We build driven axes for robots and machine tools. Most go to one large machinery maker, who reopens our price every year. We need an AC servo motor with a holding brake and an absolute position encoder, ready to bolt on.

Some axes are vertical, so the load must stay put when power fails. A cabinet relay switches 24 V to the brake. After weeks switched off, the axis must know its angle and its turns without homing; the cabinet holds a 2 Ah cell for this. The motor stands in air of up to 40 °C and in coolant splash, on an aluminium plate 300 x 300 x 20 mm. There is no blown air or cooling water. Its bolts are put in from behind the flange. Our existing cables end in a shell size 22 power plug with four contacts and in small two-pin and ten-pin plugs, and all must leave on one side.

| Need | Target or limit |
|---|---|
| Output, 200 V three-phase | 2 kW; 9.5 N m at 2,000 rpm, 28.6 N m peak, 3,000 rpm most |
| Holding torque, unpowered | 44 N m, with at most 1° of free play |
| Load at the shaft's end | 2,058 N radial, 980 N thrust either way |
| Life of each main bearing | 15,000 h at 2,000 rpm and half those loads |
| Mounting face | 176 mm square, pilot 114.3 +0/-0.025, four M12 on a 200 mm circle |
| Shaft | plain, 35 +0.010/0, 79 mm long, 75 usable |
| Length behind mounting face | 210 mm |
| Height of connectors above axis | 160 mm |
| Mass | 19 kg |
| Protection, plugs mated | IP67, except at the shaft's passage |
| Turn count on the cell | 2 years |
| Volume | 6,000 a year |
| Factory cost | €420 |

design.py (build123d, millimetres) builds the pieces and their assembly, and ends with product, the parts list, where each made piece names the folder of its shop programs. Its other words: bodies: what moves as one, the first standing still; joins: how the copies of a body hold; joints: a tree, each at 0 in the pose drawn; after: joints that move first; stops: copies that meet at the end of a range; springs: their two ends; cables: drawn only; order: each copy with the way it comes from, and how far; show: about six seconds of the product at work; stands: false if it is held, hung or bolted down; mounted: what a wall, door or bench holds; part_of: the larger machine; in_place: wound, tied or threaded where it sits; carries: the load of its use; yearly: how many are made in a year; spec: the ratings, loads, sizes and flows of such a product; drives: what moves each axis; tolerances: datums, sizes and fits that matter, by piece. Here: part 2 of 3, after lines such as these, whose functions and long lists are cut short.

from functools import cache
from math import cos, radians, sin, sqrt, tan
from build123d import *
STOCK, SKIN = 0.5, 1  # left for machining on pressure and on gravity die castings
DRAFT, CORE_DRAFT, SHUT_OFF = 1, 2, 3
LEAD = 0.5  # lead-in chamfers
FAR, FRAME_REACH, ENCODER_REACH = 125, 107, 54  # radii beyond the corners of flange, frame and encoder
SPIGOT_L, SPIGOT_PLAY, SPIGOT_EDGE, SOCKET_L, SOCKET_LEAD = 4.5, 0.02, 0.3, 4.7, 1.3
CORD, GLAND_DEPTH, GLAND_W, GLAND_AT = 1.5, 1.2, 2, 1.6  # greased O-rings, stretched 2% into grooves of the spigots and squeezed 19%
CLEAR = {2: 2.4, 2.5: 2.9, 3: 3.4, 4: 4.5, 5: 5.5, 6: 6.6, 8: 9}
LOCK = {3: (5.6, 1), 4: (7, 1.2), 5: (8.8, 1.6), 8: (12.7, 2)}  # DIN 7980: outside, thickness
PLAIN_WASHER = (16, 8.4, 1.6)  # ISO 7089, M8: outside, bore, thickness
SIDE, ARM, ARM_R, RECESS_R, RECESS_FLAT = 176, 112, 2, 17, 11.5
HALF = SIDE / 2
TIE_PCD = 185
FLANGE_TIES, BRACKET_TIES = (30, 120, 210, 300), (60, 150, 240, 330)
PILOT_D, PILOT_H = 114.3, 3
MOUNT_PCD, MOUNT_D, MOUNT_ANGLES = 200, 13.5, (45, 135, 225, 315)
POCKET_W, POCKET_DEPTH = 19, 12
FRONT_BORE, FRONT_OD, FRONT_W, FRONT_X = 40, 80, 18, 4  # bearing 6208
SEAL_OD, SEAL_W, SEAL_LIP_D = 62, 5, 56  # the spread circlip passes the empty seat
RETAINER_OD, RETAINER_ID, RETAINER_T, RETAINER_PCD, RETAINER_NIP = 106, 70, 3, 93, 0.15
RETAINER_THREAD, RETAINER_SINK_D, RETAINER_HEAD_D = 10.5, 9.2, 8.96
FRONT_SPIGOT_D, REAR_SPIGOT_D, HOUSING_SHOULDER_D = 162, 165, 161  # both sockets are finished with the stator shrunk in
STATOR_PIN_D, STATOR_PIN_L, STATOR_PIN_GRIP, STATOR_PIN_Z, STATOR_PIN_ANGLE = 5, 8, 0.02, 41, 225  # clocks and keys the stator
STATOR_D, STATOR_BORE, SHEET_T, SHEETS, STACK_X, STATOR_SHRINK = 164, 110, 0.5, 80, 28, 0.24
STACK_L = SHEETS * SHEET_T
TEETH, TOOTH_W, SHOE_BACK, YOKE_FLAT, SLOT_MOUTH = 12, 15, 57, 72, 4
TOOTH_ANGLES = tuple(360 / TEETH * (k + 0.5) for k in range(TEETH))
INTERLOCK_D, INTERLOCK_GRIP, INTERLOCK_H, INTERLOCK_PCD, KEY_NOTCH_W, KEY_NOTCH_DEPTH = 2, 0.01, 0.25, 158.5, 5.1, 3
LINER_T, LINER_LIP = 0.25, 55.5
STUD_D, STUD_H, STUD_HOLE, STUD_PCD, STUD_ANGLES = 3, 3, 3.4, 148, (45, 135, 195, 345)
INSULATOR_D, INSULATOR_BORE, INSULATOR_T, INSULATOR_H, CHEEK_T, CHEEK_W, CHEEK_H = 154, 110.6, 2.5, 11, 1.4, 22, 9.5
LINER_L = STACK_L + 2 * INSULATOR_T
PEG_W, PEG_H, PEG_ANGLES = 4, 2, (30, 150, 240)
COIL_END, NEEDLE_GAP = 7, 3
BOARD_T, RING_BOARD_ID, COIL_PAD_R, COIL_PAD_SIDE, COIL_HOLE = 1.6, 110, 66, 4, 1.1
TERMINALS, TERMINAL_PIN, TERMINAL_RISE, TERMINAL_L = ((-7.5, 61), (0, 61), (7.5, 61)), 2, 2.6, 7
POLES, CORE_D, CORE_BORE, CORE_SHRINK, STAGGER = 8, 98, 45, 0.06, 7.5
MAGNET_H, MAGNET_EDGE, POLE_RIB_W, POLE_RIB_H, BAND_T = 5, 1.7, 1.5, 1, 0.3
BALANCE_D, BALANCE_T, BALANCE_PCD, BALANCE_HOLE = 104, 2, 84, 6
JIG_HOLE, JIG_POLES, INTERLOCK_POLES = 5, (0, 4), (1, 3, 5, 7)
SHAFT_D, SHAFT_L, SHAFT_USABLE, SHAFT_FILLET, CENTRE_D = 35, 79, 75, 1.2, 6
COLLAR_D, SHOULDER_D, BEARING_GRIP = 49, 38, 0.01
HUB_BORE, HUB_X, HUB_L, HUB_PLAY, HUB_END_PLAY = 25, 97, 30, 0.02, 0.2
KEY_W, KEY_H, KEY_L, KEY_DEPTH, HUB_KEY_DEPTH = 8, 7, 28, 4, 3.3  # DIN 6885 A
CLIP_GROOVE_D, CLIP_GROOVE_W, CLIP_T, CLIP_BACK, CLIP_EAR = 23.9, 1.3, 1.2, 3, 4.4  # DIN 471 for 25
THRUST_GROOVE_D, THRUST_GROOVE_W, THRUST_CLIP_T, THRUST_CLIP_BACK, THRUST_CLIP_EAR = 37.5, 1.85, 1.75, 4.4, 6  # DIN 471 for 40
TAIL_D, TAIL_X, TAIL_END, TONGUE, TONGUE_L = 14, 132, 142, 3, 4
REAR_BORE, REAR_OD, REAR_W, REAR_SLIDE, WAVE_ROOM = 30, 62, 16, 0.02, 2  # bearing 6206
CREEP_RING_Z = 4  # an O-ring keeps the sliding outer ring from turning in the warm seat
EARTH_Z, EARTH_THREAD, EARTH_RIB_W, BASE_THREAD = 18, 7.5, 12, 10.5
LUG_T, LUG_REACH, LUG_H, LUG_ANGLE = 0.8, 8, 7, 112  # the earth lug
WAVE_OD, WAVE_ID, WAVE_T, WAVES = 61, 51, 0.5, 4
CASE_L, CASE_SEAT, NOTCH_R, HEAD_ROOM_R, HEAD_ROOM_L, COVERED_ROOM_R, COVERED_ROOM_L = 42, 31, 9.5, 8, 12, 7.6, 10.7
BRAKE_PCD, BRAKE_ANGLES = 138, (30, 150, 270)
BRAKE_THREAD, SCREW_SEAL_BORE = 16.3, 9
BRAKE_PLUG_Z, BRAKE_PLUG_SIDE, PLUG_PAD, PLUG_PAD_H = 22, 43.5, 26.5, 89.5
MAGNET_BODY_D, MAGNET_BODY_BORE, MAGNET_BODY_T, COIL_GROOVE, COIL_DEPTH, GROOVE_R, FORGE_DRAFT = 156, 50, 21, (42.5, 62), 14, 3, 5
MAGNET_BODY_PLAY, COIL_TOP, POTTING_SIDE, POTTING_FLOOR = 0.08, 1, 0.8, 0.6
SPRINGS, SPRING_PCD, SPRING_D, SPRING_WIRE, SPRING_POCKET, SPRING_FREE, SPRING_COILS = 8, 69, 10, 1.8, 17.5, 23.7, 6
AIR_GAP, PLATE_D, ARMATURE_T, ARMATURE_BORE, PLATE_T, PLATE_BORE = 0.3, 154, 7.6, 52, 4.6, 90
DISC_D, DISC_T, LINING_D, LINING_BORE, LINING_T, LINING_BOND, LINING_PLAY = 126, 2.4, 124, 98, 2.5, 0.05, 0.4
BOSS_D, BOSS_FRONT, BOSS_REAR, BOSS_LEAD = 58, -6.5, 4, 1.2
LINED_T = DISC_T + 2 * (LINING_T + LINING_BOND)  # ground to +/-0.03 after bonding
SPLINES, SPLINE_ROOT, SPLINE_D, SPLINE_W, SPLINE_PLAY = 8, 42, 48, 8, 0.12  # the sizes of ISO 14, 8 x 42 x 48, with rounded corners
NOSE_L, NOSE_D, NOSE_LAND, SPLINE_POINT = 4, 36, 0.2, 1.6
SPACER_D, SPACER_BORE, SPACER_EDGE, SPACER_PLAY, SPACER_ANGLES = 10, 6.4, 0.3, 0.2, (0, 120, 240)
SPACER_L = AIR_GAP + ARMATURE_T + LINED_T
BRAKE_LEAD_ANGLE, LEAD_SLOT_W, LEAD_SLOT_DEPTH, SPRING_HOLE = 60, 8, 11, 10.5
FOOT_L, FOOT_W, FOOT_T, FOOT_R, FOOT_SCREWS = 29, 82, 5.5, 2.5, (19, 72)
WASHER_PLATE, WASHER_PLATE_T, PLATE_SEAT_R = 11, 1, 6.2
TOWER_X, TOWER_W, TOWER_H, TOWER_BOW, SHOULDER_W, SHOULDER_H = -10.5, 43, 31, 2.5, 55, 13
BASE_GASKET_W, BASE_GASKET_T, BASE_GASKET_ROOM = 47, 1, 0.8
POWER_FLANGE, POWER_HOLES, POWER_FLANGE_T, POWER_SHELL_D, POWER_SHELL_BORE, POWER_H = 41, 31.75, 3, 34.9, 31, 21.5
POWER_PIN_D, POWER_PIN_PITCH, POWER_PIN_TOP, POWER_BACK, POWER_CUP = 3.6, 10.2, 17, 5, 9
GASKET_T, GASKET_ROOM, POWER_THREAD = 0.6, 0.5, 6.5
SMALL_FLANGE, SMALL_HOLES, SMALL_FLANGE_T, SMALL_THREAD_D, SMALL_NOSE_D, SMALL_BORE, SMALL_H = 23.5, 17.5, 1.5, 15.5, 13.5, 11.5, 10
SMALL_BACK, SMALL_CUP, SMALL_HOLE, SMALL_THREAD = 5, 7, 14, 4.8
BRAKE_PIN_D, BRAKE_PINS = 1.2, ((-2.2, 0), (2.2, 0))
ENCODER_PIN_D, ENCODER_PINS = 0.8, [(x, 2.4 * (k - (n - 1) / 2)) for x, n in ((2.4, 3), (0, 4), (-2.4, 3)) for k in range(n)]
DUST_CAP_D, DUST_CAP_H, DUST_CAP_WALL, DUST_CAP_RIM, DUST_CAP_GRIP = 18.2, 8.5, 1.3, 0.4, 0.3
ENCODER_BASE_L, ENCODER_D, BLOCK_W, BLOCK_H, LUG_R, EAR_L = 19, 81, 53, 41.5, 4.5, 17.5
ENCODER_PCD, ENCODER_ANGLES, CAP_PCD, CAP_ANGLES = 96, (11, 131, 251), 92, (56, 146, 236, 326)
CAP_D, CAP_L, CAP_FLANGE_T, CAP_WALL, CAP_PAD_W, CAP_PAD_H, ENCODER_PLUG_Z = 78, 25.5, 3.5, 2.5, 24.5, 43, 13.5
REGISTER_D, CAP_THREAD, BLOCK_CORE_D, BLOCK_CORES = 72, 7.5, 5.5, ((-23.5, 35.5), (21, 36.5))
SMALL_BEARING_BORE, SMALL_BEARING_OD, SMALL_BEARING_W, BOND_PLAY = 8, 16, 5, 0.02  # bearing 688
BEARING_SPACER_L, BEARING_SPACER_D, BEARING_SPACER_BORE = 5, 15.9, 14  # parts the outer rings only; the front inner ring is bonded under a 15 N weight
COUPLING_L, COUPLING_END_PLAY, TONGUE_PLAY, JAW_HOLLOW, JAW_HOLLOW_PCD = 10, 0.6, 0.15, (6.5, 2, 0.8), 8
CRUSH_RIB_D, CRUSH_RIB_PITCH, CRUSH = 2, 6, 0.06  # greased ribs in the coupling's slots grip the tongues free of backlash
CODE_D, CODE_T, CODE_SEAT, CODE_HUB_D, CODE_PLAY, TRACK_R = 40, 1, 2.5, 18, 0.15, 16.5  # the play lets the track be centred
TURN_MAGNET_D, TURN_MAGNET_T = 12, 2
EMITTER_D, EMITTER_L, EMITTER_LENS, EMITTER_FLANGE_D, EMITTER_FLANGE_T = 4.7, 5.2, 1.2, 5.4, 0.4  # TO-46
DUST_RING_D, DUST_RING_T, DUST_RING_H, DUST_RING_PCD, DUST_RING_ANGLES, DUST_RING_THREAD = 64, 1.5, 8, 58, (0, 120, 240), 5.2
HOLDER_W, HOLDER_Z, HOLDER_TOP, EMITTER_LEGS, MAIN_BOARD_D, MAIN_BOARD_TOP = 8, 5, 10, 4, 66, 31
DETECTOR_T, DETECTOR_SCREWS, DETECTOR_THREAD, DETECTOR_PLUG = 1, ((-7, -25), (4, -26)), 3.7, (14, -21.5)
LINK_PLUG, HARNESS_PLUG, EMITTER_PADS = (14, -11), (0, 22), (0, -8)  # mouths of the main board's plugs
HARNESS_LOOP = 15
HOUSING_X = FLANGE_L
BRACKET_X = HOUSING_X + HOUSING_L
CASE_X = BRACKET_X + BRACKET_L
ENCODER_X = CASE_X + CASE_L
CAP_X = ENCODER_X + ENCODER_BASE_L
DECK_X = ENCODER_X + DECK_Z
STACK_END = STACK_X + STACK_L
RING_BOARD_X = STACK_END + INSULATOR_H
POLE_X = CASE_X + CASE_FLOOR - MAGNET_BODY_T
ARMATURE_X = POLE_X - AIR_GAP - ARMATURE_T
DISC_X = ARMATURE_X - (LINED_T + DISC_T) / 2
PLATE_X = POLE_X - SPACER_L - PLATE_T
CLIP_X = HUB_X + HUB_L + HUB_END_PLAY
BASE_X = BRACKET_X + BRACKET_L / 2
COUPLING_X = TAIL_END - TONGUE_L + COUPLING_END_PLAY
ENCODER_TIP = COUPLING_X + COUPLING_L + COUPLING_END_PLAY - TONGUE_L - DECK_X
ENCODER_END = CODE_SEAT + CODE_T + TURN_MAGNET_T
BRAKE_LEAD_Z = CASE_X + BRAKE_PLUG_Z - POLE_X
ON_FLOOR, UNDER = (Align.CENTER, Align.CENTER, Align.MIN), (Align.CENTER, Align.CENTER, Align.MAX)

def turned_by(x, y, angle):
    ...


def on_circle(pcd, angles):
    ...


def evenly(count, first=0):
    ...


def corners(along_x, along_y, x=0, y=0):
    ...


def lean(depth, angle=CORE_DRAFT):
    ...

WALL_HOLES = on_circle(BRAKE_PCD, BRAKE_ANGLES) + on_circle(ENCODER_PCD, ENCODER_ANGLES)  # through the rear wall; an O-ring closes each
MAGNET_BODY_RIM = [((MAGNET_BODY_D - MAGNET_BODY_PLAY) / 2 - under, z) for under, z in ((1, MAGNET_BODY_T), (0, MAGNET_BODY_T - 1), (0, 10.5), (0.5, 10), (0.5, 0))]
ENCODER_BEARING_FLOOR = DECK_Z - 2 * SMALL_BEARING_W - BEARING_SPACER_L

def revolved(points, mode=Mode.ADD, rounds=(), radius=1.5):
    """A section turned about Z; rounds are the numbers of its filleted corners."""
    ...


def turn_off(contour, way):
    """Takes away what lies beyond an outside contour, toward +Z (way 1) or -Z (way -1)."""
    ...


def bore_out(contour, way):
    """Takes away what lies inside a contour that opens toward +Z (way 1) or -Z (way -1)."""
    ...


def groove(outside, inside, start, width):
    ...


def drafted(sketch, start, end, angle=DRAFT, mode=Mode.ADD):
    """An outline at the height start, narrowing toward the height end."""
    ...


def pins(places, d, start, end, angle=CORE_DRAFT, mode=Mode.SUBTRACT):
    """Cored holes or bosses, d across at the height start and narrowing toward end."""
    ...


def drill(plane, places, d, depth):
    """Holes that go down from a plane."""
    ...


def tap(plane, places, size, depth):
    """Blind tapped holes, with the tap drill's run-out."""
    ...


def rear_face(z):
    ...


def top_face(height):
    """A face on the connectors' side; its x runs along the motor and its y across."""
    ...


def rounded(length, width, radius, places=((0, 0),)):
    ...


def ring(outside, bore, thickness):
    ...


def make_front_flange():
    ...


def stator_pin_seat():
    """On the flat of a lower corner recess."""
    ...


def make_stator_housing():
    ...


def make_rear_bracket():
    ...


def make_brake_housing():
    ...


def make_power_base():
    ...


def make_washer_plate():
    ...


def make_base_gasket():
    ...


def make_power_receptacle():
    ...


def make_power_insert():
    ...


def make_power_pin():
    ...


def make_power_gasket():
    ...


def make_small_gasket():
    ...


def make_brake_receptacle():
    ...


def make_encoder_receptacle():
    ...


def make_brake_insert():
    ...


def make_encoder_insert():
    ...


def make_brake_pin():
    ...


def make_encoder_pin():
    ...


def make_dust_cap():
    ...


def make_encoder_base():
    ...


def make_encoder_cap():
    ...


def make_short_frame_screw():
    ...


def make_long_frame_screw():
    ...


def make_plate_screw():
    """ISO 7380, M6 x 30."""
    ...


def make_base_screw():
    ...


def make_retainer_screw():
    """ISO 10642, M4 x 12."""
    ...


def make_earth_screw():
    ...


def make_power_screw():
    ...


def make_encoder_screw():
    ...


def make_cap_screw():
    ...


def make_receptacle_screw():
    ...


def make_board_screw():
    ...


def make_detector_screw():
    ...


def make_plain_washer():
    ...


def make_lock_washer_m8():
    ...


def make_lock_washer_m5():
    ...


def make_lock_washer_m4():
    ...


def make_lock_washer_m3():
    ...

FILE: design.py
# Stator

def slot_outline(inset):
    """The room between two teeth, about X, less an even margin."""
    side, turn = TOOTH_W / 2 + inset, 180 / TEETH
    shoe, yoke = SHOE_BACK + inset, YOKE_FLAT - inset
    half = [turned_by(u, side, -turn) for u in (shoe, yoke)]
    with BuildSketch() as slot:
        Polygon((shoe / cos(radians(turn)), 0), *half, (yoke / cos(radians(turn)), 0), *[(x, -y) for x, y in half[::-1]], align=None)
        fillet([v for v in slot.vertices() if abs(v.Y) > 1], 0.5 - inset)
    return slot.sketch


def stator_slots():
    with BuildSketch() as slots:
        add([Rot(0, 0, a) * slot_outline(0).face() for a in evenly(TEETH)])
        with PolarLocations(SHOE_BACK, TEETH):
            Rectangle(8, SLOT_MOUTH)
    return slots.sketch


STATOR_INTERLOCKS, STUDS = on_circle(INTERLOCK_PCD, TOOTH_ANGLES[::2]), on_circle(STUD_PCD, STUD_ANGLES)


def interlocks(places):
    """Half-sheared pegs, which the die presses into the pits of the next sheet."""
    with Locations(*[(x, y, SHEET_T) for x, y in places]):
        Cylinder((INTERLOCK_D + INTERLOCK_GRIP) / 2, INTERLOCK_H, align=ON_FLOOR)
    drill(rear_face(INTERLOCK_H), places, INTERLOCK_D, INTERLOCK_H)


def make_stator_lamination():
    with BuildPart() as sheet:
        with BuildSketch():
            Circle((STATOR_D + STATOR_SHRINK) / 2)
            Circle(STATOR_BORE / 2, mode=Mode.SUBTRACT)
            add(stator_slots(), mode=Mode.SUBTRACT)
            with Locations(Rot(0, 0, STATOR_PIN_ANGLE) * Pos(STATOR_D / 2, 0)):
                RectangleRounded(2 * KEY_NOTCH_DEPTH, KEY_NOTCH_W, 0.3, mode=Mode.SUBTRACT)
            with Locations(*STUDS):
                Circle(STUD_HOLE / 2, mode=Mode.SUBTRACT)
        extrude(amount=SHEET_T)
        interlocks(STATOR_INTERLOCKS)
    return sheet.part


def make_stator_pin():
    with BuildPart() as pin:
        Cylinder(STATOR_PIN_D / 2, STATOR_PIN_L, align=ON_FLOOR)
        chamfer(pin.edges().filter_by(GeomType.CIRCLE), 0.3)
    return pin.part


def make_insulator():
    """Covers one end of the stack, on four studs that fit one way only; the rim carries the connection board."""
    rim, bore = INSULATOR_D / 2, INSULATOR_BORE / 2
    with BuildSketch() as cheeks:
        with PolarLocations(SHOE_BACK - CHEEK_T / 2 - 0.1, TEETH, TOOTH_ANGLES[0]):
            RectangleRounded(CHEEK_T, CHEEK_W, 0.5)
    with BuildSketch() as pegs:
        with Locations(*[Rot(0, 0, a) * Pos(rim - 1, 0) for a in PEG_ANGLES]):
            Rectangle(1.3, PEG_W)
    with BuildPart() as insulator:
        revolved([(bore, 0), (rim, 0), (rim - 0.2, INSULATOR_H), (rim - 1.8, INSULATOR_H), (rim - 2, INSULATOR_T), (bore + 0.1, INSULATOR_T)])
        extrude(stator_slots(), INSULATOR_T, dir=(0, 0, 1), mode=Mode.SUBTRACT)
        pins(STUDS, STUD_D, 0, -STUD_H, mode=Mode.ADD)
        drafted(cheeks.sketch, INSULATOR_T, CHEEK_H)
        drafted(pegs.sketch, INSULATOR_H, INSULATOR_H + PEG_H, 3)
    return insulator.part


def make_slot_liner():
    """One sheet through the stack and both insulators, folded into the slot's mouth: 2.75 mm of creepage from coil to core."""
    with BuildPart() as liner:
        with BuildSketch():
            for inset, mode in ((0, Mode.ADD), (LINER_T, Mode.SUBTRACT)):
                add(slot_outline(inset), mode=mode)
                with Locations((LINER_LIP, 0)):
                    Rectangle(8, SLOT_MOUTH - 2 * inset, align=(Align.MIN, Align.CENTER), mode=mode)
        extrude(amount=LINER_L, dir=(0, 0, 1))
    return liner.part


def make_slot_wedge():
    """Folded to a U and pushed into the needle's gap: it parts the two phases and closes the slot."""
    width = NEEDLE_GAP * cos(radians(180 / TEETH))
    with BuildPart() as wedge:
        with BuildSketch():
            for inset, mode in ((0, Mode.ADD), (LINER_T, Mode.SUBTRACT)):
                with Locations((SHOE_BACK + inset, 0)):
                    Rectangle(YOKE_FLAT - SHOE_BACK + 1.7, width - 2 * inset, align=(Align.MIN, Align.CENTER), mode=mode)
        extrude(amount=LINER_L)
    return wedge.part


def make_stator_coil():
    """138 turns round one tooth, which points along X; bare copper is 48% of this section and 37% of the slot."""
    first, last = SHOE_BACK + LINER_T + 0.2, YOKE_FLAT - LINER_T - 0.2
    with BuildPart() as coil:
        for u in (first, last):
            with BuildSketch(Plane.YZ.offset(u)):
                RectangleRounded(2 * u * tan(radians(180 / TEETH)) - NEEDLE_GAP, LINER_L + 2 * COIL_END, COIL_END)
        loft(ruled=True)
        Box(2 * FAR, TOOTH_W + 2 * LINER_T, LINER_L, mode=Mode.SUBTRACT)
    return coil.part


def coil_pads(tooth):
    """Where the start and the finish of a coil meet the connection board."""
    return [turned_by(COIL_PAD_R, side * COIL_PAD_SIDE, TOOTH_ANGLES[tooth]) for side in (-1, 1)]


def make_connection_board():
    with BuildPart() as board:
        with BuildSketch():
            Circle(INSULATOR_D / 2)
            Circle(RING_BOARD_ID / 2, mode=Mode.SUBTRACT)
            with Locations(*[Rot(0, 0, a) * Pos(INSULATOR_D / 2, 0) for a in PEG_ANGLES]):
                RectangleRounded(4, PEG_W + 0.5, 0.6, mode=Mode.SUBTRACT)
            with Locations(*TERMINALS):
                Circle(TERMINAL_PIN / 2 + 0.1, mode=Mode.SUBTRACT)
            with Locations(*[pad for k in range(TEETH) for pad in coil_pads(k)]):
                Circle(COIL_HOLE / 2, mode=Mode.SUBTRACT)
        extrude(amount=BOARD_T)
    return board.part


def make_phase_terminal():
    with BuildPart() as terminal:
        Cylinder(TERMINAL_PIN / 2, BOARD_T + 0.5, align=UNDER)
        Box(4, 4, TERMINAL_RISE + 2, align=ON_FLOOR)
        with Locations((0, 0, TERMINAL_RISE)):
            Cylinder(1.9, TERMINAL_L, rotation=(-90, 0, 0), align=ON_FLOOR)
    return terminal.part


def make_earth_lug():
    with BuildPart() as lug:
        with BuildSketch():
            Circle(4)
            Rectangle(LUG_REACH + 2, 4.4, align=(Align.MIN, Align.CENTER))
            Circle(2.15, mode=Mode.SUBTRACT)
        extrude(amount=LUG_T)
        with Locations((LUG_REACH, 0)):
            Cylinder(1.9, LUG_H, align=ON_FLOOR)
    return lug.part


# Rotor

def step(d, start, end, before=0, after=0):
    """One diameter of a shaft, with the chamfers at its ends."""
    r = d / 2
    return [*([(r - before, start)] if before else []), (r, start + before), (r, end - after), *([(r - after, end)] if after else [])]


SHAFT_SHOULDER = SHAFT_USABLE - SHAFT_L
SHAFT_STEPS = [  # diameter, from, to, chamfer before, chamfer after, ground
    (SHAFT_D, -SHAFT_L, SHAFT_SHOULDER, 1, 0, True),
    (FRONT_BORE + BEARING_GRIP, SHAFT_SHOULDER, FRONT_X + FRONT_W, 1, 0, True),
    (COLLAR_D, FRONT_X + FRONT_W, STACK_X - BALANCE_T, 0, 0, False),
    (CORE_BORE + CORE_SHRINK, STACK_X - BALANCE_T, STACK_END + BALANCE_T + 1, 0, 1, True),
    (SHOULDER_D, STACK_END + BALANCE_T + 1, BRACKET_X, 0, LEAD, False),
    (REAR_BORE + BEARING_GRIP, BRACKET_X, HUB_X, 0, LEAD, True),
    (HUB_BORE - HUB_PLAY, HUB_X, TAIL_X, 0, 1, True),
    (TAIL_D, TAIL_X, TAIL_END, 0, 0, False)]


def cut_tongue(tip, way):
    """Two chamfered flats that leave the tongue of an Oldham coupling, lying along X and pointing to +Z (way 1) or -Z."""
    half, root = TONGUE / 2, tip - way * TONGUE_L
    with BuildSketch(Plane.YZ) as flats:
        for side in (1, -1):
            Polygon(*[(side * y, z) for y, z in ((half - LEAD, tip), (half, tip - way * LEAD), (half, root), (TAIL_D, root), (TAIL_D, tip))], align=None)
    extrude(flats.sketch, TAIL_D, both=True, mode=Mode.SUBTRACT)


def make_shaft():
    with BuildPart() as shaft:
        revolved([(0, CENTRE_D / 2 * sqrt(3) - SHAFT_L), (CENTRE_D / 2, -SHAFT_L), *[p for s in SHAFT_STEPS for p in step(*s[:5])], (0, TAIL_END)], rounds=(4,), radius=SHAFT_FILLET)
        with BuildSketch(top_face(HUB_BORE / 2 - KEY_DEPTH)):
            with Locations((HUB_X + HUB_L / 2, 0)):
                SlotOverall(KEY_L, KEY_W)
        extrude(amount=KEY_H, mode=Mode.SUBTRACT)
        groove(FRONT_BORE + 1, THRUST_GROOVE_D, FRONT_X - THRUST_GROOVE_W, THRUST_GROOVE_W)
        groove(HUB_BORE + 1, CLIP_GROOVE_D, CLIP_X, CLIP_GROOVE_W)
        cut_tongue(TAIL_END, 1)
    return shaft.part


POLE_HOLES = on_circle(BALANCE_PCD, evenly(POLES, -STAGGER / 2))
ROTOR_INTERLOCKS, JIG_HOLES = [POLE_HOLES[k] for k in INTERLOCK_POLES], [POLE_HOLES[k] for k in JIG_POLES]


def make_rotor_lamination():
    """The jig holes lie half the stagger off the poles: with the front pack turned over, two guide pins through both packs set it."""
    with BuildPart() as sheet:
        with BuildSketch():
            Circle(CORE_D / 2)
            with PolarLocations(CORE_D / 2, POLES, 180 / POLES):
                RectangleRounded(2 * POLE_RIB_H, POLE_RIB_W, 0.3)
            Circle(CORE_BORE / 2, mode=Mode.SUBTRACT)
            with Locations(*JIG_HOLES):
                Circle(JIG_HOLE / 2, mode=Mode.SUBTRACT)
        extrude(amount=SHEET_T)
        interlocks(ROTOR_INTERLOCKS)
    return sheet.part


def magnet_corners():
    """The inner and outer corner of a magnet's edge, beside a rib of the core."""
    side = POLE_RIB_W / 2 + 0.05
    foot = sqrt((CORE_D / 2) ** 2 - side ** 2)
    return [turned_by(u, -side, 180 / POLES) for u in (foot, foot + MAGNET_EDGE)]


def make_magnet():
    (x0, y0), (x1, y1) = magnet_corners()
    with BuildPart() as magnet:
        with BuildSketch():
            with BuildLine():
                ThreePointArc((x1, -y1), (CORE_D / 2 + MAGNET_H, 0), (x1, y1))
                Line((x1, y1), (x0, y0))
                ThreePointArc((x0, y0), (CORE_D / 2, 0), (x0, -y0))
                Line((x0, -y0), (x1, -y1))
            make_face()
        extrude(amount=STACK_L / 2, dir=(0, 0, 1))
    return magnet.part


def make_magnet_band():
    """Tape wound tight over the crowns of one row."""
    x, y = magnet_corners()[1]
    crown = CORE_D / 2 + MAGNET_H
    with BuildPart() as band:
        with BuildSketch():
            for size, mode in ((1 + BAND_T / crown, Mode.ADD), (1, Mode.SUBTRACT)):
                with BuildLine():
                    for a in evenly(POLES):
                        end = turned_by(size * x, size * y, a)
                        ThreePointArc(turned_by(size * x, -size * y, a), turned_by(size * crown, 0, a), end)
                        Line(end, turned_by(size * x, -size * y, a + 360 / POLES))
                make_face(mode=mode)
        extrude(amount=STACK_L / 2)
    return band.part


def holed_ring(outside, bore, thickness, places, d):
    with BuildPart() as plate:
        add(ring(outside, bore, thickness))
        drill(rear_face(thickness), places, d, thickness)
    return plate.part


def make_balance_ring():
    return holed_ring(BALANCE_D, CORE_BORE, BALANCE_T, on_circle(BALANCE_PCD, evenly(POLES)), BALANCE_HOLE)


# Bearings and seals

def make_bearing_retainer():
    with BuildPart() as retainer:
        add(ring(RETAINER_OD, RETAINER_ID, RETAINER_T))
        with Locations(*[(x, y, RETAINER_T) for x, y in on_circle(RETAINER_PCD, MOUNT_ANGLES)]):
            CounterSinkHole(CLEAR[4] / 2, RETAINER_SINK_D / 2, counter_sink_angle=90)
    return retainer.part


def bearing_ring(seat, parting, width, edge, track):
    outer = seat > parting
    with BuildPart() as race:
        add(ring(max(seat, parting), min(seat, parting + 0.1), width))
        fillet([e for e in race.edges().filter_by(GeomType.CIRCLE) if abs(2 * e.radius - seat) < 0.1], edge)
        with Locations((0, 0, width / 2)):
            Torus((parting + track) / 2, track - 0.02 * outer, mode=Mode.ADD if outer else Mode.SUBTRACT)
    return race.part


def make_front_bearing_inner():
    return bearing_ring(FRONT_BORE, 53, FRONT_W, 1.1, 6)


def make_front_bearing_outer():
    return bearing_ring(FRONT_OD, 53, FRONT_W, 1.1, 6)


def make_rear_bearing_inner():
    return bearing_ring(REAR_BORE, 41, REAR_W, 1, 4.8)


def make_rear_bearing_outer():
    return bearing_ring(REAR_OD, 41, REAR_W, 1, 4.8)


def make_encoder_bearing_inner():
    return bearing_ring(SMALL_BEARING_BORE, 10.6, SMALL_BEARING_W, 0.25, 1.2)


def make_encoder_bearing_outer():
    return bearing_ring(SMALL_BEARING_OD, 10.6, SMALL_BEARING_W, 0.3, 1.2)


def make_wave_washer():
    swing, middle = (WAVE_ROOM - WAVE_T) / 2 + 0.1, (WAVE_OD + WAVE_ID) / 4
    with BuildPart() as washer:
        for wave in evenly(WAVES):
            for phase in range(0, 361, 45):
                with BuildSketch(Plane.XZ.rotated((0, 0, wave + phase / WAVES))):
                    with Locations((middle, WAVE_ROOM / 2 + swing * cos(radians(phase)))):
                        Rectangle((WAVE_OD - WAVE_ID) / 2, WAVE_T)
            loft()
    return washer.part


def make_oil_seal():
    outside, lip = SEAL_OD / 2 + 0.1, FRONT_BORE / 2 - 0.15
    with BuildPart() as seal:
        revolved([(lip + 1, 0), (outside, 0), (outside, SEAL_W - 0.6), (outside - 0.6, SEAL_W), (outside - 1.8, SEAL_W), (outside - 1.8, 1.5),
                  (lip + 2.2, 1.5), (lip + 2.2, SEAL_W - 0.6), (lip + 0.7, SEAL_W - 0.6), (lip, SEAL_W - 1.2), (lip, SEAL_W - 1.8)])
    return seal.part


def o_ring(bore):
    with BuildPart() as cord:
        Torus((bore + CORD) / 2, CORD / 2)
    return cord.part


def spigot_o_ring(d):
    """As stretched into its groove."""
    return o_ring(d - GLAND_DEPTH - CORD)


def make_flange_o_ring():
    return spigot_o_ring(FRONT_SPIGOT_D)


def make_bracket_o_ring():
    return spigot_o_ring(REAR_SPIGOT_D)


def make_bearing_o_ring():
    return o_ring(REAR_OD)


def make_screw_o_ring():
    return o_ring(SCREW_SEAL_BORE)


def make_encoder_o_ring():
    return spigot_o_ring(REGISTER_D)


# Brake

def coil_groove(start, margin=0, floor=COIL_DEPTH):
    """The section of the magnet body's forged groove, from a depth down to its floor."""
    inner, outer = COIL_GROOVE
    return [(inner + margin + lean(start, FORGE_DRAFT), start), (outer - margin - lean(start, FORGE_DRAFT), start),
            (outer - margin - lean(floor, FORGE_DRAFT), floor), (inner + margin + lean(floor, FORGE_DRAFT), floor)]


def cut_lead_way():
    """The coil's leads drop into a slot of the outer pole, and lie in a flute of the rim while the housing goes on."""
    with BuildSketch() as slot:
        with Locations(Rot(0, 0, BRAKE_LEAD_ANGLE) * Pos(sum(COIL_GROOVE) / 2, 0)):
            Rectangle(MAGNET_BODY_D / 2, LEAD_SLOT_W, align=(Align.MIN, Align.CENTER))
    extrude(slot.sketch, LEAD_SLOT_DEPTH, mode=Mode.SUBTRACT)
    drill(rear_face(MAGNET_BODY_T), on_circle(MAGNET_BODY_D, [BRAKE_LEAD_ANGLE]), LEAD_SLOT_W, MAGNET_BODY_T)


def make_magnet_body():
    with BuildPart() as body:
        revolved([(MAGNET_BODY_BORE / 2, MAGNET_BODY_T), *MAGNET_BODY_RIM, (MAGNET_BODY_BORE / 2, 0)])
        revolved(coil_groove(0), Mode.SUBTRACT, (2, 3), GROOVE_R)
        drill(rear_face(SPRING_POCKET), on_circle(SPRING_PCD, evenly(SPRINGS)), SPRING_HOLE, SPRING_POCKET)
        tap(rear_face(MAGNET_BODY_T), on_circle(BRAKE_PCD, BRAKE_ANGLES), 8, BRAKE_THREAD)
        drill(rear_face(MAGNET_BODY_T), WALL_HOLES, SCREW_SEAL_BORE + 2 * CORD, GLAND_DEPTH)
        drill(rear_face(MAGNET_BODY_T), on_circle(BRAKE_PCD, SPACER_ANGLES), 6, MAGNET_BODY_T)  # M6
        cut_lead_way()
    return body.part


def make_brake_coil():
    with BuildPart() as coil:
        revolved(coil_groove(COIL_TOP, POTTING_SIDE, COIL_DEPTH - POTTING_FLOOR), rounds=(2, 3), radius=GROOVE_R)
    return coil.part


def make_coil_potting():
    """Takes up the scatter of the forged groove; a jig holds the coil below the poles while it sets."""
    with BuildPart() as resin:
        revolved(coil_groove(COIL_TOP), rounds=(2, 3), radius=GROOVE_R)
        add(make_brake_coil(), mode=Mode.SUBTRACT)
        cut_lead_way()
    return resin.part


def make_brake_spring():
    return ring(SPRING_D, SPRING_D - 2 * SPRING_WIRE, SPRING_POCKET + AIR_GAP)


def notched_plate(notch_w):
    with BuildPart() as armature:
        with BuildSketch() as outline:
            Circle(PLATE_D / 2)
            with Locations(*[Rot(0, 0, a) * Pos(BRAKE_PCD / 2 + SPACER_D, 0) for a in SPACER_ANGLES]):
                SlotCenterToCenter(2 * SPACER_D, notch_w, mode=Mode.SUBTRACT)
            fillet(outline.vertices().sort_by_distance((0, 0, 0))[-6:], 3)
            Circle(ARMATURE_BORE / 2, mode=Mode.SUBTRACT)
        extrude(amount=ARMATURE_T)
    return armature.part


def make_armature():
    return notched_plate(SPACER_D + SPACER_PLAY)


def make_fixed_plate():
    return holed_ring(PLATE_D, PLATE_BORE, PLATE_T, on_circle(BRAKE_PCD, SPACER_ANGLES), CLEAR[6])


def make_brake_spacer():
    with BuildPart() as spacer:
        add(ring(SPACER_D, SPACER_BORE, SPACER_L))
        chamfer(spacer.edges().filter_by(GeomType.CIRCLE).group_by(SortBy.RADIUS)[-1], SPACER_EDGE)
    return spacer.part


def spline_outline(play):
    with BuildSketch() as spline:
        with PolarLocations(SPLINE_ROOT / 2, SPLINES):
            Rectangle(SPLINE_W, SPLINE_W - play)
        Circle((SPLINE_D - play) / 2, mode=Mode.INTERSECT)
        Circle((SPLINE_ROOT - play) / 2)
        fillet([v for v in spline.vertices() if abs(v.Y) > 0.1], 0.8)
    return spline.sketch


LINING_PILOT_R = (LINING_BORE - LINING_PLAY) / 2
DISC_MOUTH = [(SPLINE_D / 2 + 1, BOSS_REAR), (SPLINE_ROOT / 2 - 0.2, BOSS_REAR - BOSS_LEAD), (SPLINE_ROOT / 2 - 0.2, BOSS_FRONT - 1)]


def friction_disc_casting():
    rim, boss, bore, back = DISC_D / 2 + STOCK, BOSS_D / 2, SPLINE_ROOT / 2 - 0.2 - STOCK, DISC_T + STOCK
    with BuildPart() as casting:
        revolved([(bore + 0.25, BOSS_FRONT), (boss, BOSS_FRONT), (boss + 0.25, -STOCK), (rim + 0.15, -STOCK), (rim, back), (boss + 1, back), (boss, BOSS_REAR),
                  (bore + 0.2, BOSS_REAR), (bore, -STOCK)], rounds=(2,), radius=1)
    return casting.part


def make_friction_disc():
    """A light rotor on a long splined boss; a low step on each side centres the lining."""
    with BuildPart() as disc:
        add(friction_disc_casting())
        turn_off([(LINING_PILOT_R, 0), (DISC_D, 0)], -1)
        turn_off([(LINING_PILOT_R, DISC_T), (DISC_D / 2, DISC_T), (DISC_D / 2, -1), (DISC_D, -1)], 1)
        bore_out(DISC_MOUTH, 1)
        extrude(spline_outline(0), HUB_L, both=True, mode=Mode.SUBTRACT)
    return disc.part


def make_brake_lining():
    return ring(LINING_D, LINING_BORE, LINING_T)


def hub_bore_outline(d):
    with BuildSketch() as bore:
        Circle(d / 2)
        RectangleRounded(KEY_W, HUB_BORE / 2 + HUB_KEY_DEPTH, 0.25, align=(Align.CENTER, Align.MIN))
    return bore.sketch


def hub_nose():
    """A cone that centres the disc from 3 mm aside, and pointed ends that turn the teeth into its splines."""
    foot, root, tip = HUB_L - NOSE_L, (SPLINE_ROOT - SPLINE_PLAY) / 2 - NOSE_LAND, SPLINE_D / 2 - 0.8
    with BuildPart() as nose:
        with Locations((0, 0, foot)):
            Cone(root, NOSE_D / 2, NOSE_L, align=ON_FLOOR)
        for angle in evenly(SPLINES):
            for z, reach, width in ((foot, tip, SPLINE_W - SPLINE_PLAY - 2 * NOSE_LAND), (HUB_L, NOSE_D / 2 + 1, SPLINE_POINT)):
                with BuildSketch(rear_face(z)):
                    with Locations(Rot(0, 0, angle) * Pos(reach, 0)):
                        Rectangle(reach - NOSE_D / 2 + 1, width, align=(Align.MAX, Align.CENTER))
            loft(ruled=True)
    return nose.part

def make_brake_hub():
    with BuildPart() as hub:
        extrude(spline_outline(SPLINE_PLAY), HUB_L - NOSE_L, dir=(0, 0, 1))
        add(hub_nose())
        extrude(hub_bore_outline(HUB_BORE), HUB_L, dir=(0, 0, 1), mode=Mode.SUBTRACT)
    return hub.part


def make_key():
    with BuildPart() as key:
        with BuildSketch():
            SlotOverall(KEY_L, KEY_W)
        extrude(amount=KEY_H)
        chamfer(key.edges().group_by(Axis.Z)[0] + key.edges().group_by(Axis.Z)[-1], 0.3)
    return key.part


def circlip(groove_d, thickness, back, ear):
    with BuildPart() as clip:
        with BuildSketch():
            with Locations((0, -back / 6)):
                Circle(groove_d / 2 + 5 * back / 6)
            with Locations(*[(side * (ear / 2 + 0.8), (groove_d + ear) / 2 - 0.2) for side in (-1, 1)]):
                Circle(ear / 2)
                Circle(0.22 * ear, mode=Mode.SUBTRACT)
            Circle(groove_d / 2, mode=Mode.SUBTRACT)
            Rectangle(2, groove_d, align=(Align.CENTER, Align.MIN), mode=Mode.SUBTRACT)
        extrude(amount=thickness)
    return clip.part


def make_circlip():
    return circlip(CLIP_GROOVE_D, CLIP_T, CLIP_BACK, CLIP_EAR)


def make_thrust_circlip():
    """Passes a push on the shaft to the front bearing's inner ring."""
    return circlip(THRUST_GROOVE_D, THRUST_CLIP_T, THRUST_CLIP_BACK, THRUST_CLIP_EAR)


# Inside the encoder

def coupling_jaws():
    """Half of the Oldham disc: two hollow jaws. The tongue has room between them, and bears on four pointed crush ribs."""
    half, rib = (TONGUE + TONGUE_PLAY) / 2, CRUSH_RIB_D / 2
    flank = [(half + LEAD, 0), (half, LEAD), (half, TONGUE_L)]
    with BuildPart() as jaws:
        pins([(0, 0)], TAIL_D, COUPLING_L / 2, 0, DRAFT, Mode.ADD)
        with BuildSketch(Plane.YZ):
            Polygon(*flank, *[(-across, depth) for across, depth in flank[::-1]], align=None)
        extrude(amount=TAIL_D, both=True, mode=Mode.SUBTRACT)
        with Locations(*[(x, y, 2 * LEAD) for x, y in corners(CRUSH_RIB_PITCH, TONGUE - CRUSH + CRUSH_RIB_D)]):
            Cylinder(rib, TONGUE_L - 2 * LEAD, align=ON_FLOOR)
            Cone(rib - TONGUE_PLAY, rib, LEAD, align=UNDER)
        drafted(rounded(*JAW_HOLLOW, on_circle(JAW_HOLLOW_PCD, (90, 270))), 0, TONGUE_L, CORE_DRAFT, Mode.SUBTRACT)
    return jaws.part


def make_coupling():
    jaws = coupling_jaws()
    with BuildPart() as disc:
        with Locations(Plane.XY, Plane.YX.offset(-COUPLING_L)):
            add(jaws)
    return disc.part


ENCODER_SHAFT_STEPS = [  # diameter, from, to, chamfer before, chamfer after
    (SMALL_BEARING_BORE - BOND_PLAY, ENCODER_TIP, 0, LEAD, 0),
    (10, 0, 1, 0, 0),
    (CODE_HUB_D, 1, CODE_SEAT, 0.3, 0),
    (SMALL_BEARING_BORE - CODE_PLAY, CODE_SEAT, ENCODER_END, 0, 0.3)]


def make_encoder_shaft():
    with BuildPart() as shaft:
        revolved([(0, ENCODER_TIP), *[p for s in ENCODER_SHAFT_STEPS for p in step(*s)], (0, ENCODER_END)])
        cut_tongue(ENCODER_TIP, -1)
    return shaft.part


def make_code_disc():
    return ring(CODE_D, SMALL_BEARING_BORE, CODE_T)


def make_bearing_spacer():
    return ring(BEARING_SPACER_D, BEARING_SPACER_BORE, BEARING_SPACER_L)


def make_turn_magnet():
    return ring(TURN_MAGNET_D, SMALL_BEARING_BORE, TURN_MAGNET_T)


def make_emitter_ring():
    """Closes the room of the code disc against dust, carries the main board and holds the emitter over the track."""
    outside, inside = DUST_RING_D / 2, DUST_RING_D / 2 - DUST_RING_T
    reach, bosses = outside - 0.5 - TRACK_R + HOLDER_W / 2, on_circle(DUST_RING_PCD, DUST_RING_ANGLES)
    with BuildPart() as holder:
        revolved([(inside + 0.1, 0), (outside - 0.1, 0), (outside, HOLDER_Z), (outside - 0.1, DUST_RING_H), (inside + 0.1, DUST_RING_H), (inside, HOLDER_Z)])
        for end in (0, DUST_RING_H):
            pins(bosses, 5.6, HOLDER_Z, end, DRAFT, Mode.ADD)
            pins(bosses, CLEAR[2.5], HOLDER_Z, end, -DRAFT)
        drafted(rounded(HOLDER_W, reach, 1, [(0, reach / 2 - outside + 0.5)]), HOLDER_Z, DUST_RING_H, 3)
        pins([(0, -TRACK_R)], HOLDER_W - 0.6, DUST_RING_H, HOLDER_TOP, mode=Mode.ADD)
        drill(rear_face(HOLDER_TOP), [(0, -TRACK_R)], EMITTER_D + 0.1, HOLDER_TOP)
    return holder.part


def make_emitter():
    can, flange = EMITTER_D / 2, EMITTER_FLANGE_D / 2
    with BuildPart() as lamp:
        revolved([(0, 0), (flange, 0), (flange, EMITTER_FLANGE_T), (can, EMITTER_FLANGE_T), (can, EMITTER_L), (0, EMITTER_L)], rounds=(4,), radius=EMITTER_LENS)
        with Locations((-1.25, 0), (1.25, 0)):
            Box(0.5, 0.5, EMITTER_LEGS, align=UNDER)
    return lamp.part


def make_detector_board():
    with BuildPart() as board:
        with BuildSketch() as outline:
            with Locations((-10.5, -11)):
                Rectangle(31.5, 20, align=(Align.MIN, Align.MAX))
            Circle(DUST_RING_D / 2 - DUST_RING_T - 0.5, mode=Mode.INTERSECT)
            fillet(outline.vertices(), 1)
            with Locations(*DETECTOR_SCREWS):
                Circle(1.1, mode=Mode.SUBTRACT)
        extrude(amount=DETECTOR_T)
    return board.part


def make_main_board():
    with BuildPart() as board:
        with BuildSketch():
            Circle(MAIN_BOARD_D / 2)
            with Locations((0, MAIN_BOARD_TOP)):
                RectangleRounded(16, 10, 1, align=(Align.CENTER, Align.MIN), mode=Mode.SUBTRACT)  # under the receptacle
            with Locations((0, -TRACK_R)):
                Circle(HOLDER_W / 2, mode=Mode.SUBTRACT)
            with Locations(DETECTOR_PLUG):
                RectangleRounded(9, 5, 1, mode=Mode.SUBTRACT)  # passes the detector's plug
            with Locations(*on_circle(DUST_RING_PCD, DUST_RING_ANGLES)):
                Circle(1.35, mode=Mode.SUBTRACT)
        extrude(amount=BOARD_T)
    return board.part


# Places in the product: x along the shaft, z up

def at(x, place=(0, 0), turn=0, forward=False):
    """A piece at the station x, off the axis by place; forward turns its Z toward the shaft's end."""
    return Plane((x, 0, HALF), x_dir=(0, 1, 0), z_dir=(1, 0, 0)).location * Pos(*place) * Rot(0, 0, turn) * Rot(0, 180 * forward, 0)


def point(x, place=(0, 0)):
    return [x, place[0], HALF + place[1]]


def above(seats, height):
    return [seat * Pos(0, 0, height) for seat in seats]


POWER_AT = Pos(BASE_X + TOWER_X, 0, SIDE + TOWER_H + GASKET_ROOM)
BRAKE_PLUG_AT = Pos(CASE_X + BRAKE_PLUG_Z, BRAKE_PLUG_SIDE, HALF + PLUG_PAD_H + GASKET_ROOM)
ENCODER_PLUG_AT = Pos(CAP_X + ENCODER_PLUG_Z, 0, HALF + CAP_PAD_H + GASKET_ROOM)
EARTH_AT = Pos(BRACKET_X + EARTH_Z, 0, SIDE) * Rot(0, 0, LUG_ANGLE)
BRAKE_SEATS = [at(ENCODER_X, p) for p in on_circle(BRAKE_PCD, BRAKE_ANGLES)]
SHORT_SEATS = [*[at(POCKET_DEPTH, p, forward=True) for p in on_circle(TIE_PCD, FLANGE_TIES)], *above(BRAKE_SEATS, PLAIN_WASHER[2])]
LONG_SEATS = [*[at(CASE_X, p) for p in on_circle(TIE_PCD, BRACKET_TIES)], *[at(CASE_X + CASE_SEAT, p) for p in on_circle(TIE_PCD, FLANGE_TIES)]]
BASE_SEATS = [Pos(x, y, SIDE + FOOT_T) * Rot(0, 0, 90 * k) for k, (x, y) in enumerate(corners(*FOOT_SCREWS, BASE_X))]
POWER_SEATS = [POWER_AT * Pos(x, y, POWER_FLANGE_T) for x, y in corners(POWER_HOLES, POWER_HOLES)]
SMALL_SEATS = [plug * Pos(x, y, SMALL_FLANGE_T) for plug in (BRAKE_PLUG_AT, ENCODER_PLUG_AT) for x, y in corners(SMALL_HOLES, SMALL_HOLES)]
ENCODER_SEATS = [at(ENCODER_X + EAR_L, p) for p in on_circle(ENCODER_PCD, ENCODER_ANGLES)]
CAP_SEATS = [at(CAP_X + CAP_FLANGE_T, p) for p in on_circle(CAP_PCD, CAP_ANGLES)]
EARTH_SEAT = EARTH_AT * Pos(0, 0, LUG_T)
GASKET_DROP = -(GASKET_T + GASKET_ROOM) / 2
ROWS = ((STACK_X, 0), (STACK_X + STACK_L / 2, STAGGER))
ROTOR_SHEETS = [*[at(STACK_X + (k + 1) * SHEET_T, forward=True) for k in range(SHEETS // 2)], *[at(STACK_X + k * SHEET_T, turn=STAGGER) for k in range(SHEETS // 2, SHEETS)]]
RETAINER_SCREW_X = FRONT_X + FRONT_W + RETAINER_T - (RETAINER_SINK_D - RETAINER_HEAD_D) / 2
MAIN_BOARD_X = DECK_X + DUST_RING_H
EMITTER_X = DECK_X + HOLDER_TOP + EMITTER_FLANGE_T
SMALL_BEARINGS = (ENCODER_X + ENCODER_BEARING_FLOOR, DECK_X - SMALL_BEARING_W)

if __name__ == "__main__":
    stator_sheet, rotor_sheet, insulator, coil = make_stator_lamination(), make_rotor_lamination(), make_insulator(), make_stator_coil()
    magnet, band, balance_ring, terminal = make_magnet(), make_magnet_band(), make_balance_ring(), make_phase_terminal()
    spring, spacer, lining, washer_plate = make_brake_spring(), make_brake_spacer(), make_brake_lining(), make_washer_plate()
    power_pin, brake_pin, encoder_pin, small_gasket = make_power_pin(), make_brake_pin(), make_encoder_pin(), make_small_gasket()
    small_inner, small_outer, bracket_o_ring, encoder_o_ring = make_encoder_bearing_inner(), make_encoder_bearing_outer(), make_bracket_o_ring(), make_encoder_o_ring()
    short_screw, long_screw, plate_screw, base_screw = make_short_frame_screw(), make_long_frame_screw(), make_plate_screw(), make_base_screw()
    retainer_screw, power_screw, encoder_screw, lid_screw = make_retainer_screw(), make_power_screw(), make_encoder_screw(), make_cap_screw()
    receptacle_screw, board_screw, detector_screw = make_receptacle_screw(), make_board_screw(), make_detector_screw()
    plain_washer, screw_o_ring, liner, wedge = make_plain_washer(), make_screw_o_ring(), make_slot_liner(), make_slot_wedge()
    washer_m8, washer_m5, washer_m4, washer_m3 = make_lock_washer_m8(), make_lock_washer_m5(), make_lock_washer_m4(), make_lock_washer_m3()
    assembly = Compound(children=[
        at(0) * make_front_flange(),  # Front flange-1
        at(HOUSING_X) * make_stator_housing(),  # Stator housing-1
        at(BRACKET_X) * make_rear_bracket(),  # Rear bracket-1
        at(CASE_X) * make_brake_housing(),  # Brake housing-1
        at(ENCODER_X) * make_encoder_base(),  # Encoder base-1
        at(CAP_X) * make_encoder_cap(),  # Encoder cap-1
        at(HOUSING_X + GLAND_AT) * make_flange_o_ring(),  # Flange O-ring-1
        *[at(x) * bracket_o_ring for x in (BRACKET_X - GLAND_AT, CASE_X + GLAND_AT)],  # Bracket O-ring
        *[at(x + GLAND_AT) * encoder_o_ring for x in (ENCODER_X, CAP_X)],  # Encoder O-ring
        *[at(STACK_X + k * SHEET_T) * stator_sheet for k in range(SHEETS)],  # Stator lamination
        *[place * insulator for place in (at(STACK_X, forward=True), at(STACK_END))],  # Insulator
        *[at(STACK_X - INSULATOR_T, turn=a) * liner for a in evenly(TEETH)],  # Slot liner
        *[at(STACK_X - INSULATOR_T, turn=a) * wedge for a in evenly(TEETH)],  # Slot wedge
        at(HOUSING_X) * stator_pin_seat().offset(-STATOR_PIN_L).location * make_stator_pin(),  # Stator pin-1
        *[at(STACK_X + STACK_L / 2, turn=a) * coil for a in TOOTH_ANGLES],  # Stator coil
        at(RING_BOARD_X) * make_connection_board(),  # Connection board-1
        *[at(RING_BOARD_X + BOARD_T, p) * terminal for p in TERMINALS],  # Phase terminal
        at(0) * make_shaft(),  # Shaft-1
        *[place * rotor_sheet for place in ROTOR_SHEETS],  # Rotor lamination
        *[at(x, turn=b) * magnet for x, a in ROWS for b in evenly(POLES, a)],  # Magnet
        *[at(x, turn=a) * band for x, a in ROWS],  # Magnet band
        *[at(x, turn=STAGGER / 2) * balance_ring for x in (STACK_X - BALANCE_T, STACK_END)],  # Balance ring
        at(FRONT_X) * make_front_bearing_inner(),  # Front bearing inner-1
        at(FRONT_X) * make_front_bearing_outer(),  # Front bearing outer-1
        at(FRONT_X - THRUST_CLIP_T) * make_thrust_circlip(),  # Thrust circlip-1
        at(FRONT_X + FRONT_W) * make_bearing_retainer(),  # Bearing retainer-1
        at(-PILOT_H) * make_oil_seal(),  # Oil seal-1
        at(BRACKET_X) * make_rear_bearing_inner(),  # Rear bearing inner-1
        at(BRACKET_X) * make_rear_bearing_outer(),  # Rear bearing outer-1
        at(BRACKET_X + CREEP_RING_Z) * make_bearing_o_ring(),  # Bearing O-ring-1
        at(BRACKET_X + REAR_W) * make_wave_washer(),  # Wave washer-1
        Pos(*point(HUB_X + HUB_L / 2, (0, HUB_BORE / 2 - KEY_DEPTH))) * make_key(),  # Key-1
        at(HUB_X) * make_brake_hub(),  # Brake hub-1
        at(CLIP_X) * make_circlip(),  # Circlip-1
        at(POLE_X) * make_magnet_body(),  # Magnet body-1
        at(POLE_X) * make_brake_coil(),  # Brake coil-1
        at(POLE_X) * make_coil_potting(),  # Coil potting-1
        *[at(POLE_X - AIR_GAP, p) * spring for p in on_circle(SPRING_PCD, evenly(SPRINGS))],  # Brake spring
        at(ARMATURE_X) * make_armature(),  # Armature-1
        at(DISC_X) * make_friction_disc(),  # Friction disc-1
        *[at(x) * lining for x in (ARMATURE_X - LINED_T, ARMATURE_X - LINING_T)],  # Brake lining
        at(PLATE_X) * make_fixed_plate(),  # Fixed plate-1
        *[at(POLE_X - SPACER_L, p) * spacer for p in on_circle(BRAKE_PCD, SPACER_ANGLES)],  # Brake spacer
        at(COUPLING_X) * make_coupling(),  # Coupling-1
        at(DECK_X, turn=90) * make_encoder_shaft(),  # Encoder shaft-1
        *[at(x) * small_inner for x in SMALL_BEARINGS],  # Encoder bearing inner
        *[at(x) * small_outer for x in SMALL_BEARINGS],  # Encoder bearing outer
        at(SMALL_BEARINGS[0] + SMALL_BEARING_W) * make_bearing_spacer(),  # Bearing spacer-1
        at(DECK_X + CODE_SEAT) * make_code_disc(),  # Code disc-1
        at(DECK_X + CODE_SEAT + CODE_T) * make_turn_magnet(),  # Turn magnet-1
        at(DECK_X) * make_detector_board(),  # Detector board-1
        at(DECK_X) * make_emitter_ring(),  # Emitter ring-1
        at(EMITTER_X, (0, -TRACK_R), forward=True) * make_emitter(),  # Emitter-1
        at(MAIN_BOARD_X) * make_main_board(),  # Main board-1
        Pos(BASE_X, 0, SIDE) * make_power_base(),  # Power base-1
        Pos(BASE_X, 0, SIDE - (BASE_GASKET_T - BASE_GASKET_ROOM) / 2) * make_base_gasket(),  # Base gasket-1
        *[seat * washer_plate for seat in above(BASE_SEATS, -WASHER_PLATE_T)],  # Washer plate
        POWER_AT * Pos(0, 0, GASKET_DROP) * make_power_gasket(),  # Power gasket-1
        POWER_AT * make_power_receptacle(),  # Power receptacle-1
        POWER_AT * make_power_insert(),  # Power insert-1
        *[POWER_AT * Pos(*p) * power_pin for p in corners(POWER_PIN_PITCH, POWER_PIN_PITCH)],  # Power pin
        EARTH_AT * make_earth_lug(),  # Earth lug-1
        *[seat * small_gasket for seat in above((BRAKE_PLUG_AT, ENCODER_PLUG_AT), GASKET_DROP)],  # Small gasket
        BRAKE_PLUG_AT * make_brake_receptacle(),  # Brake receptacle-1
        BRAKE_PLUG_AT * make_brake_insert(),  # Brake insert-1
        *[BRAKE_PLUG_AT * Pos(*p) * brake_pin for p in BRAKE_PINS],  # Brake pin
        ENCODER_PLUG_AT * make_encoder_receptacle(),  # Encoder receptacle-1
        ENCODER_PLUG_AT * make_encoder_insert(),  # Encoder insert-1
        *[ENCODER_PLUG_AT * Pos(*p) * encoder_pin for p in ENCODER_PINS],  # Encoder pin
        ENCODER_PLUG_AT * Pos(0, 0, SMALL_H + DUST_CAP_WALL - DUST_CAP_H) * make_dust_cap(),  # Dust cap-1
        *[seat * washer_m8 for seat in SHORT_SEATS + LONG_SEATS],  # Lock washer M8
        *[seat * washer_m5 for seat in BASE_SEATS],  # Lock washer M5
        *[seat * washer_m4 for seat in (*ENCODER_SEATS, EARTH_SEAT)],  # Lock washer M4
        *[seat * washer_m3 for seat in POWER_SEATS + CAP_SEATS],  # Lock washer M3
        *[seat * short_screw for seat in above(SHORT_SEATS, LOCK[8][1])],  # Short frame screw
        *[seat * long_screw for seat in above(LONG_SEATS, LOCK[8][1])],  # Long frame screw
        *[seat * plain_washer for seat in BRAKE_SEATS],  # Plain washer
        *[at(POLE_X + MAGNET_BODY_T - GLAND_DEPTH / 2, p) * screw_o_ring for p in WALL_HOLES],  # Screw O-ring
        *[at(PLATE_X, p, forward=True) * plate_screw for p in on_circle(BRAKE_PCD, SPACER_ANGLES)],  # Plate screw, thread lock
        *[seat * base_screw for seat in above(BASE_SEATS, LOCK[5][1])],  # Base screw
        *[at(RETAINER_SCREW_X, p) * retainer_screw for p in on_circle(RETAINER_PCD, MOUNT_ANGLES)],  # Retainer screw, thread lock
        EARTH_SEAT * Pos(0, 0, LOCK[4][1]) * make_earth_screw(),  # Earth screw-1
        *[seat * power_screw for seat in above(POWER_SEATS, LOCK[3][1])],  # Power screw
        *[seat * encoder_screw for seat in above(ENCODER_SEATS, LOCK[4][1])],  # Encoder screw, thread lock
        *[seat * lid_screw for seat in above(CAP_SEATS, LOCK[3][1])],  # Cap screw
        *[seat * receptacle_screw for seat in SMALL_SEATS],  # Receptacle screw, thread lock
        *[at(MAIN_BOARD_X + BOARD_T, p) * board_screw for p in on_circle(DUST_RING_PCD, DUST_RING_ANGLES)],  # Board screw, thread lock
        *[at(DECK_X + DETECTOR_T, p) * detector_screw for p in DETECTOR_SCREWS],  # Detector screw, thread lock
    ])


REAR, FRONT, UP, DOWN = [1, 0, 0], [-1, 0, 0], [0, 0, 1], [0, 0, -1]
BLACK = "#1f1d1e paint"
POWER_UNIT = "power connector, receptacle MS3102A22-22P, 4 pins, 500 V 46 A"
BRAKE_UNIT = "brake connector, receptacle CMV1-R2P, 2 pins, 10 A"
ENCODER_UNIT = "encoder connector, receptacle CMV1-R10P, 10 pins, 3 A"
FRONT_BEARING, REAR_BEARING = "shielded ball bearing 6208-2Z C3, 40 x 80 x 18, polyurea grease", "shielded ball bearing 6206-2Z C3, 30 x 62 x 16, polyurea grease"


def copies(name, last, first=1):
    return [f"{name}-{k}" for k in range(first, last + 1)]


def made(name, material, finish, **more):
    return {name: {"folder": name.lower().replace(" ", "_"), "material": material, "finish": finish, **more}}


def bought(name, material, finish, grams, **more):
    return {"bought": name, "material": material, "finish": finish, "grams": grams, **more}


def put(what, way, travel):
    return {"put": [what] if isinstance(what, str) else what, "from": way, "travel": travel}


def pack(name, sheets):
    """Sheets that leave the die as one stack."""
    return {"group": name, "steps": [{"put": sheets[:1]}, *[put(sheet, REAR, 2) for sheet in sheets[1:]]]}


def fit(d, z, size, ra=1.6, **more):
    return {"at": [0, d / 2, z], "size": size, "ra": ra, **more}


def level(radius, z, band=0.05):
    return {"at": [0, radius, z], "place": band}


def lead(d, finish, *stations):
    return {"d": d, "finish": finish, "through": [["frame", list(where), list(way)] for where, way in stations]}


def cup(plug, place, depth):
    """The solder cup of a receptacle's pin."""
    return (plug * Pos(*place, -depth)).position


def brake_lead(pin):
    x, way = POLE_X + BRAKE_LEAD_Z + pin[0] / 2, (0, *turned_by(1, 0, BRAKE_LEAD_ANGLE))
    inner, outer = (point(x, turned_by(r, 0, BRAKE_LEAD_ANGLE)) for r in (COIL_GROOVE[1] - POTTING_SIDE - 0.8, MAGNET_BODY_D / 2))
    return lead(1.5, "yellow plastic", (inner, way), (outer, way), (cup(BRAKE_PLUG_AT, pin, SMALL_CUP), UP))


def harness_lead(pin, side):
    """One wire of the encoder's harness. Its loop under the cap's roof lets the cap be lifted and the plug be pulled."""
    x, across, back, r = CAP_X + CAP_L - CAP_WALL - 2.5, [0, 1, 0], [0, -1, 0], HARNESS_LOOP + side
    return lead(0.8, "grey plastic", (cup(ENCODER_PLUG_AT, pin, SMALL_CUP), DOWN), (cup(ENCODER_PLUG_AT, pin, SMALL_CUP + 1), DOWN),
                (point(x, (7 + 1.3 * side, 27)), [0, 0.7, -0.7]), (point(x, (r, 12)), DOWN), (point(x, (0, 12 - r)), back), (point(x, (-r, 12)), UP),
                (point(PLUG_X + 1, (-6, HARNESS_PLUG[1] + 6 + side)), across), (point(PLUG_X, (HARNESS_PLUG[0] + side, HARNESS_PLUG[1])), DOWN))


LAND, JOINT_R = SPIGOT_L - 1, HALF - 3  # where spigots and joint faces are gauged
EARTH_PIN, *PHASE_PINS = corners(POWER_PIN_PITCH, POWER_PIN_PITCH)
PHASE_X, PLUG_X = RING_BOARD_X + BOARD_T + TERMINAL_RISE, MAIN_BOARD_X + BOARD_T + 1.5
HARNESS_PINS = sorted((ENCODER_PINS[k] for k in (0, 1, 2, 3, 6)), key=lambda pin: pin[1])

product = {
    "name": "AC servo motor 2 kW with holding brake 44 N m and absolute encoder",
    "yearly": 6000,
    "pieces": {
        **made("Front flange", "aluminium A356", BLACK),
        **made("Stator housing", "aluminium 6063-T6", BLACK),
        **made("Rear bracket", "aluminium A356", BLACK),
        **made("Brake housing", "aluminium A356", BLACK),
        **made("Power base", "aluminium A380", BLACK),
        **made("Encoder base", "aluminium A380", BLACK),
        **made("Encoder cap", "aluminium A380", "#2e3036 paint"),
        **made("Shaft", "steel C45", "steel"),
        **made("Stator lamination", "electrical steel M400-50A", "steel"),
        **made("Rotor lamination", "electrical steel M400-50A", "steel"),
        **made("Insulator", "PBT-GF30 V0", "black plastic"),
        **made("Balance ring", "stainless steel 304", "stainless steel"),
        **made("Bearing retainer", "mild steel S235", "zinc steel"),
        **made("Magnet body", "mild steel S235", "zinc steel"),
        **made("Armature", "mild steel S235", "steel"),
        **made("Fixed plate", "mild steel S235", "steel"),
        **made("Friction disc", "aluminium A380", "aluminium"),
        **made("Brake hub", "sintered steel", "steel"),
        **made("Brake spacer", "stainless steel 303", "stainless steel"),
        **made("Brake spring", "spring steel", "steel"),
        **made("Encoder shaft", "stainless steel 303", "stainless steel"),
        **made("Coupling", "PEEK", "#c8b99a plastic"),
        **made("Bearing spacer", "stainless steel 303", "stainless steel"),
        **made("Emitter ring", "PBT-GF30", "black plastic"),
        **made("Connection board", "FR4", "green"),
        **made("Main board", "FR4", "green"),
        **made("Detector board", "FR4", "green"),
        **made("Washer plate", "steel DC01", "zinc steel"),
        **made("Base gasket", "rubber NBR", "black rubber"),
        **made("Dust cap", "LDPE", "#d23a50 plastic", flexible=True),
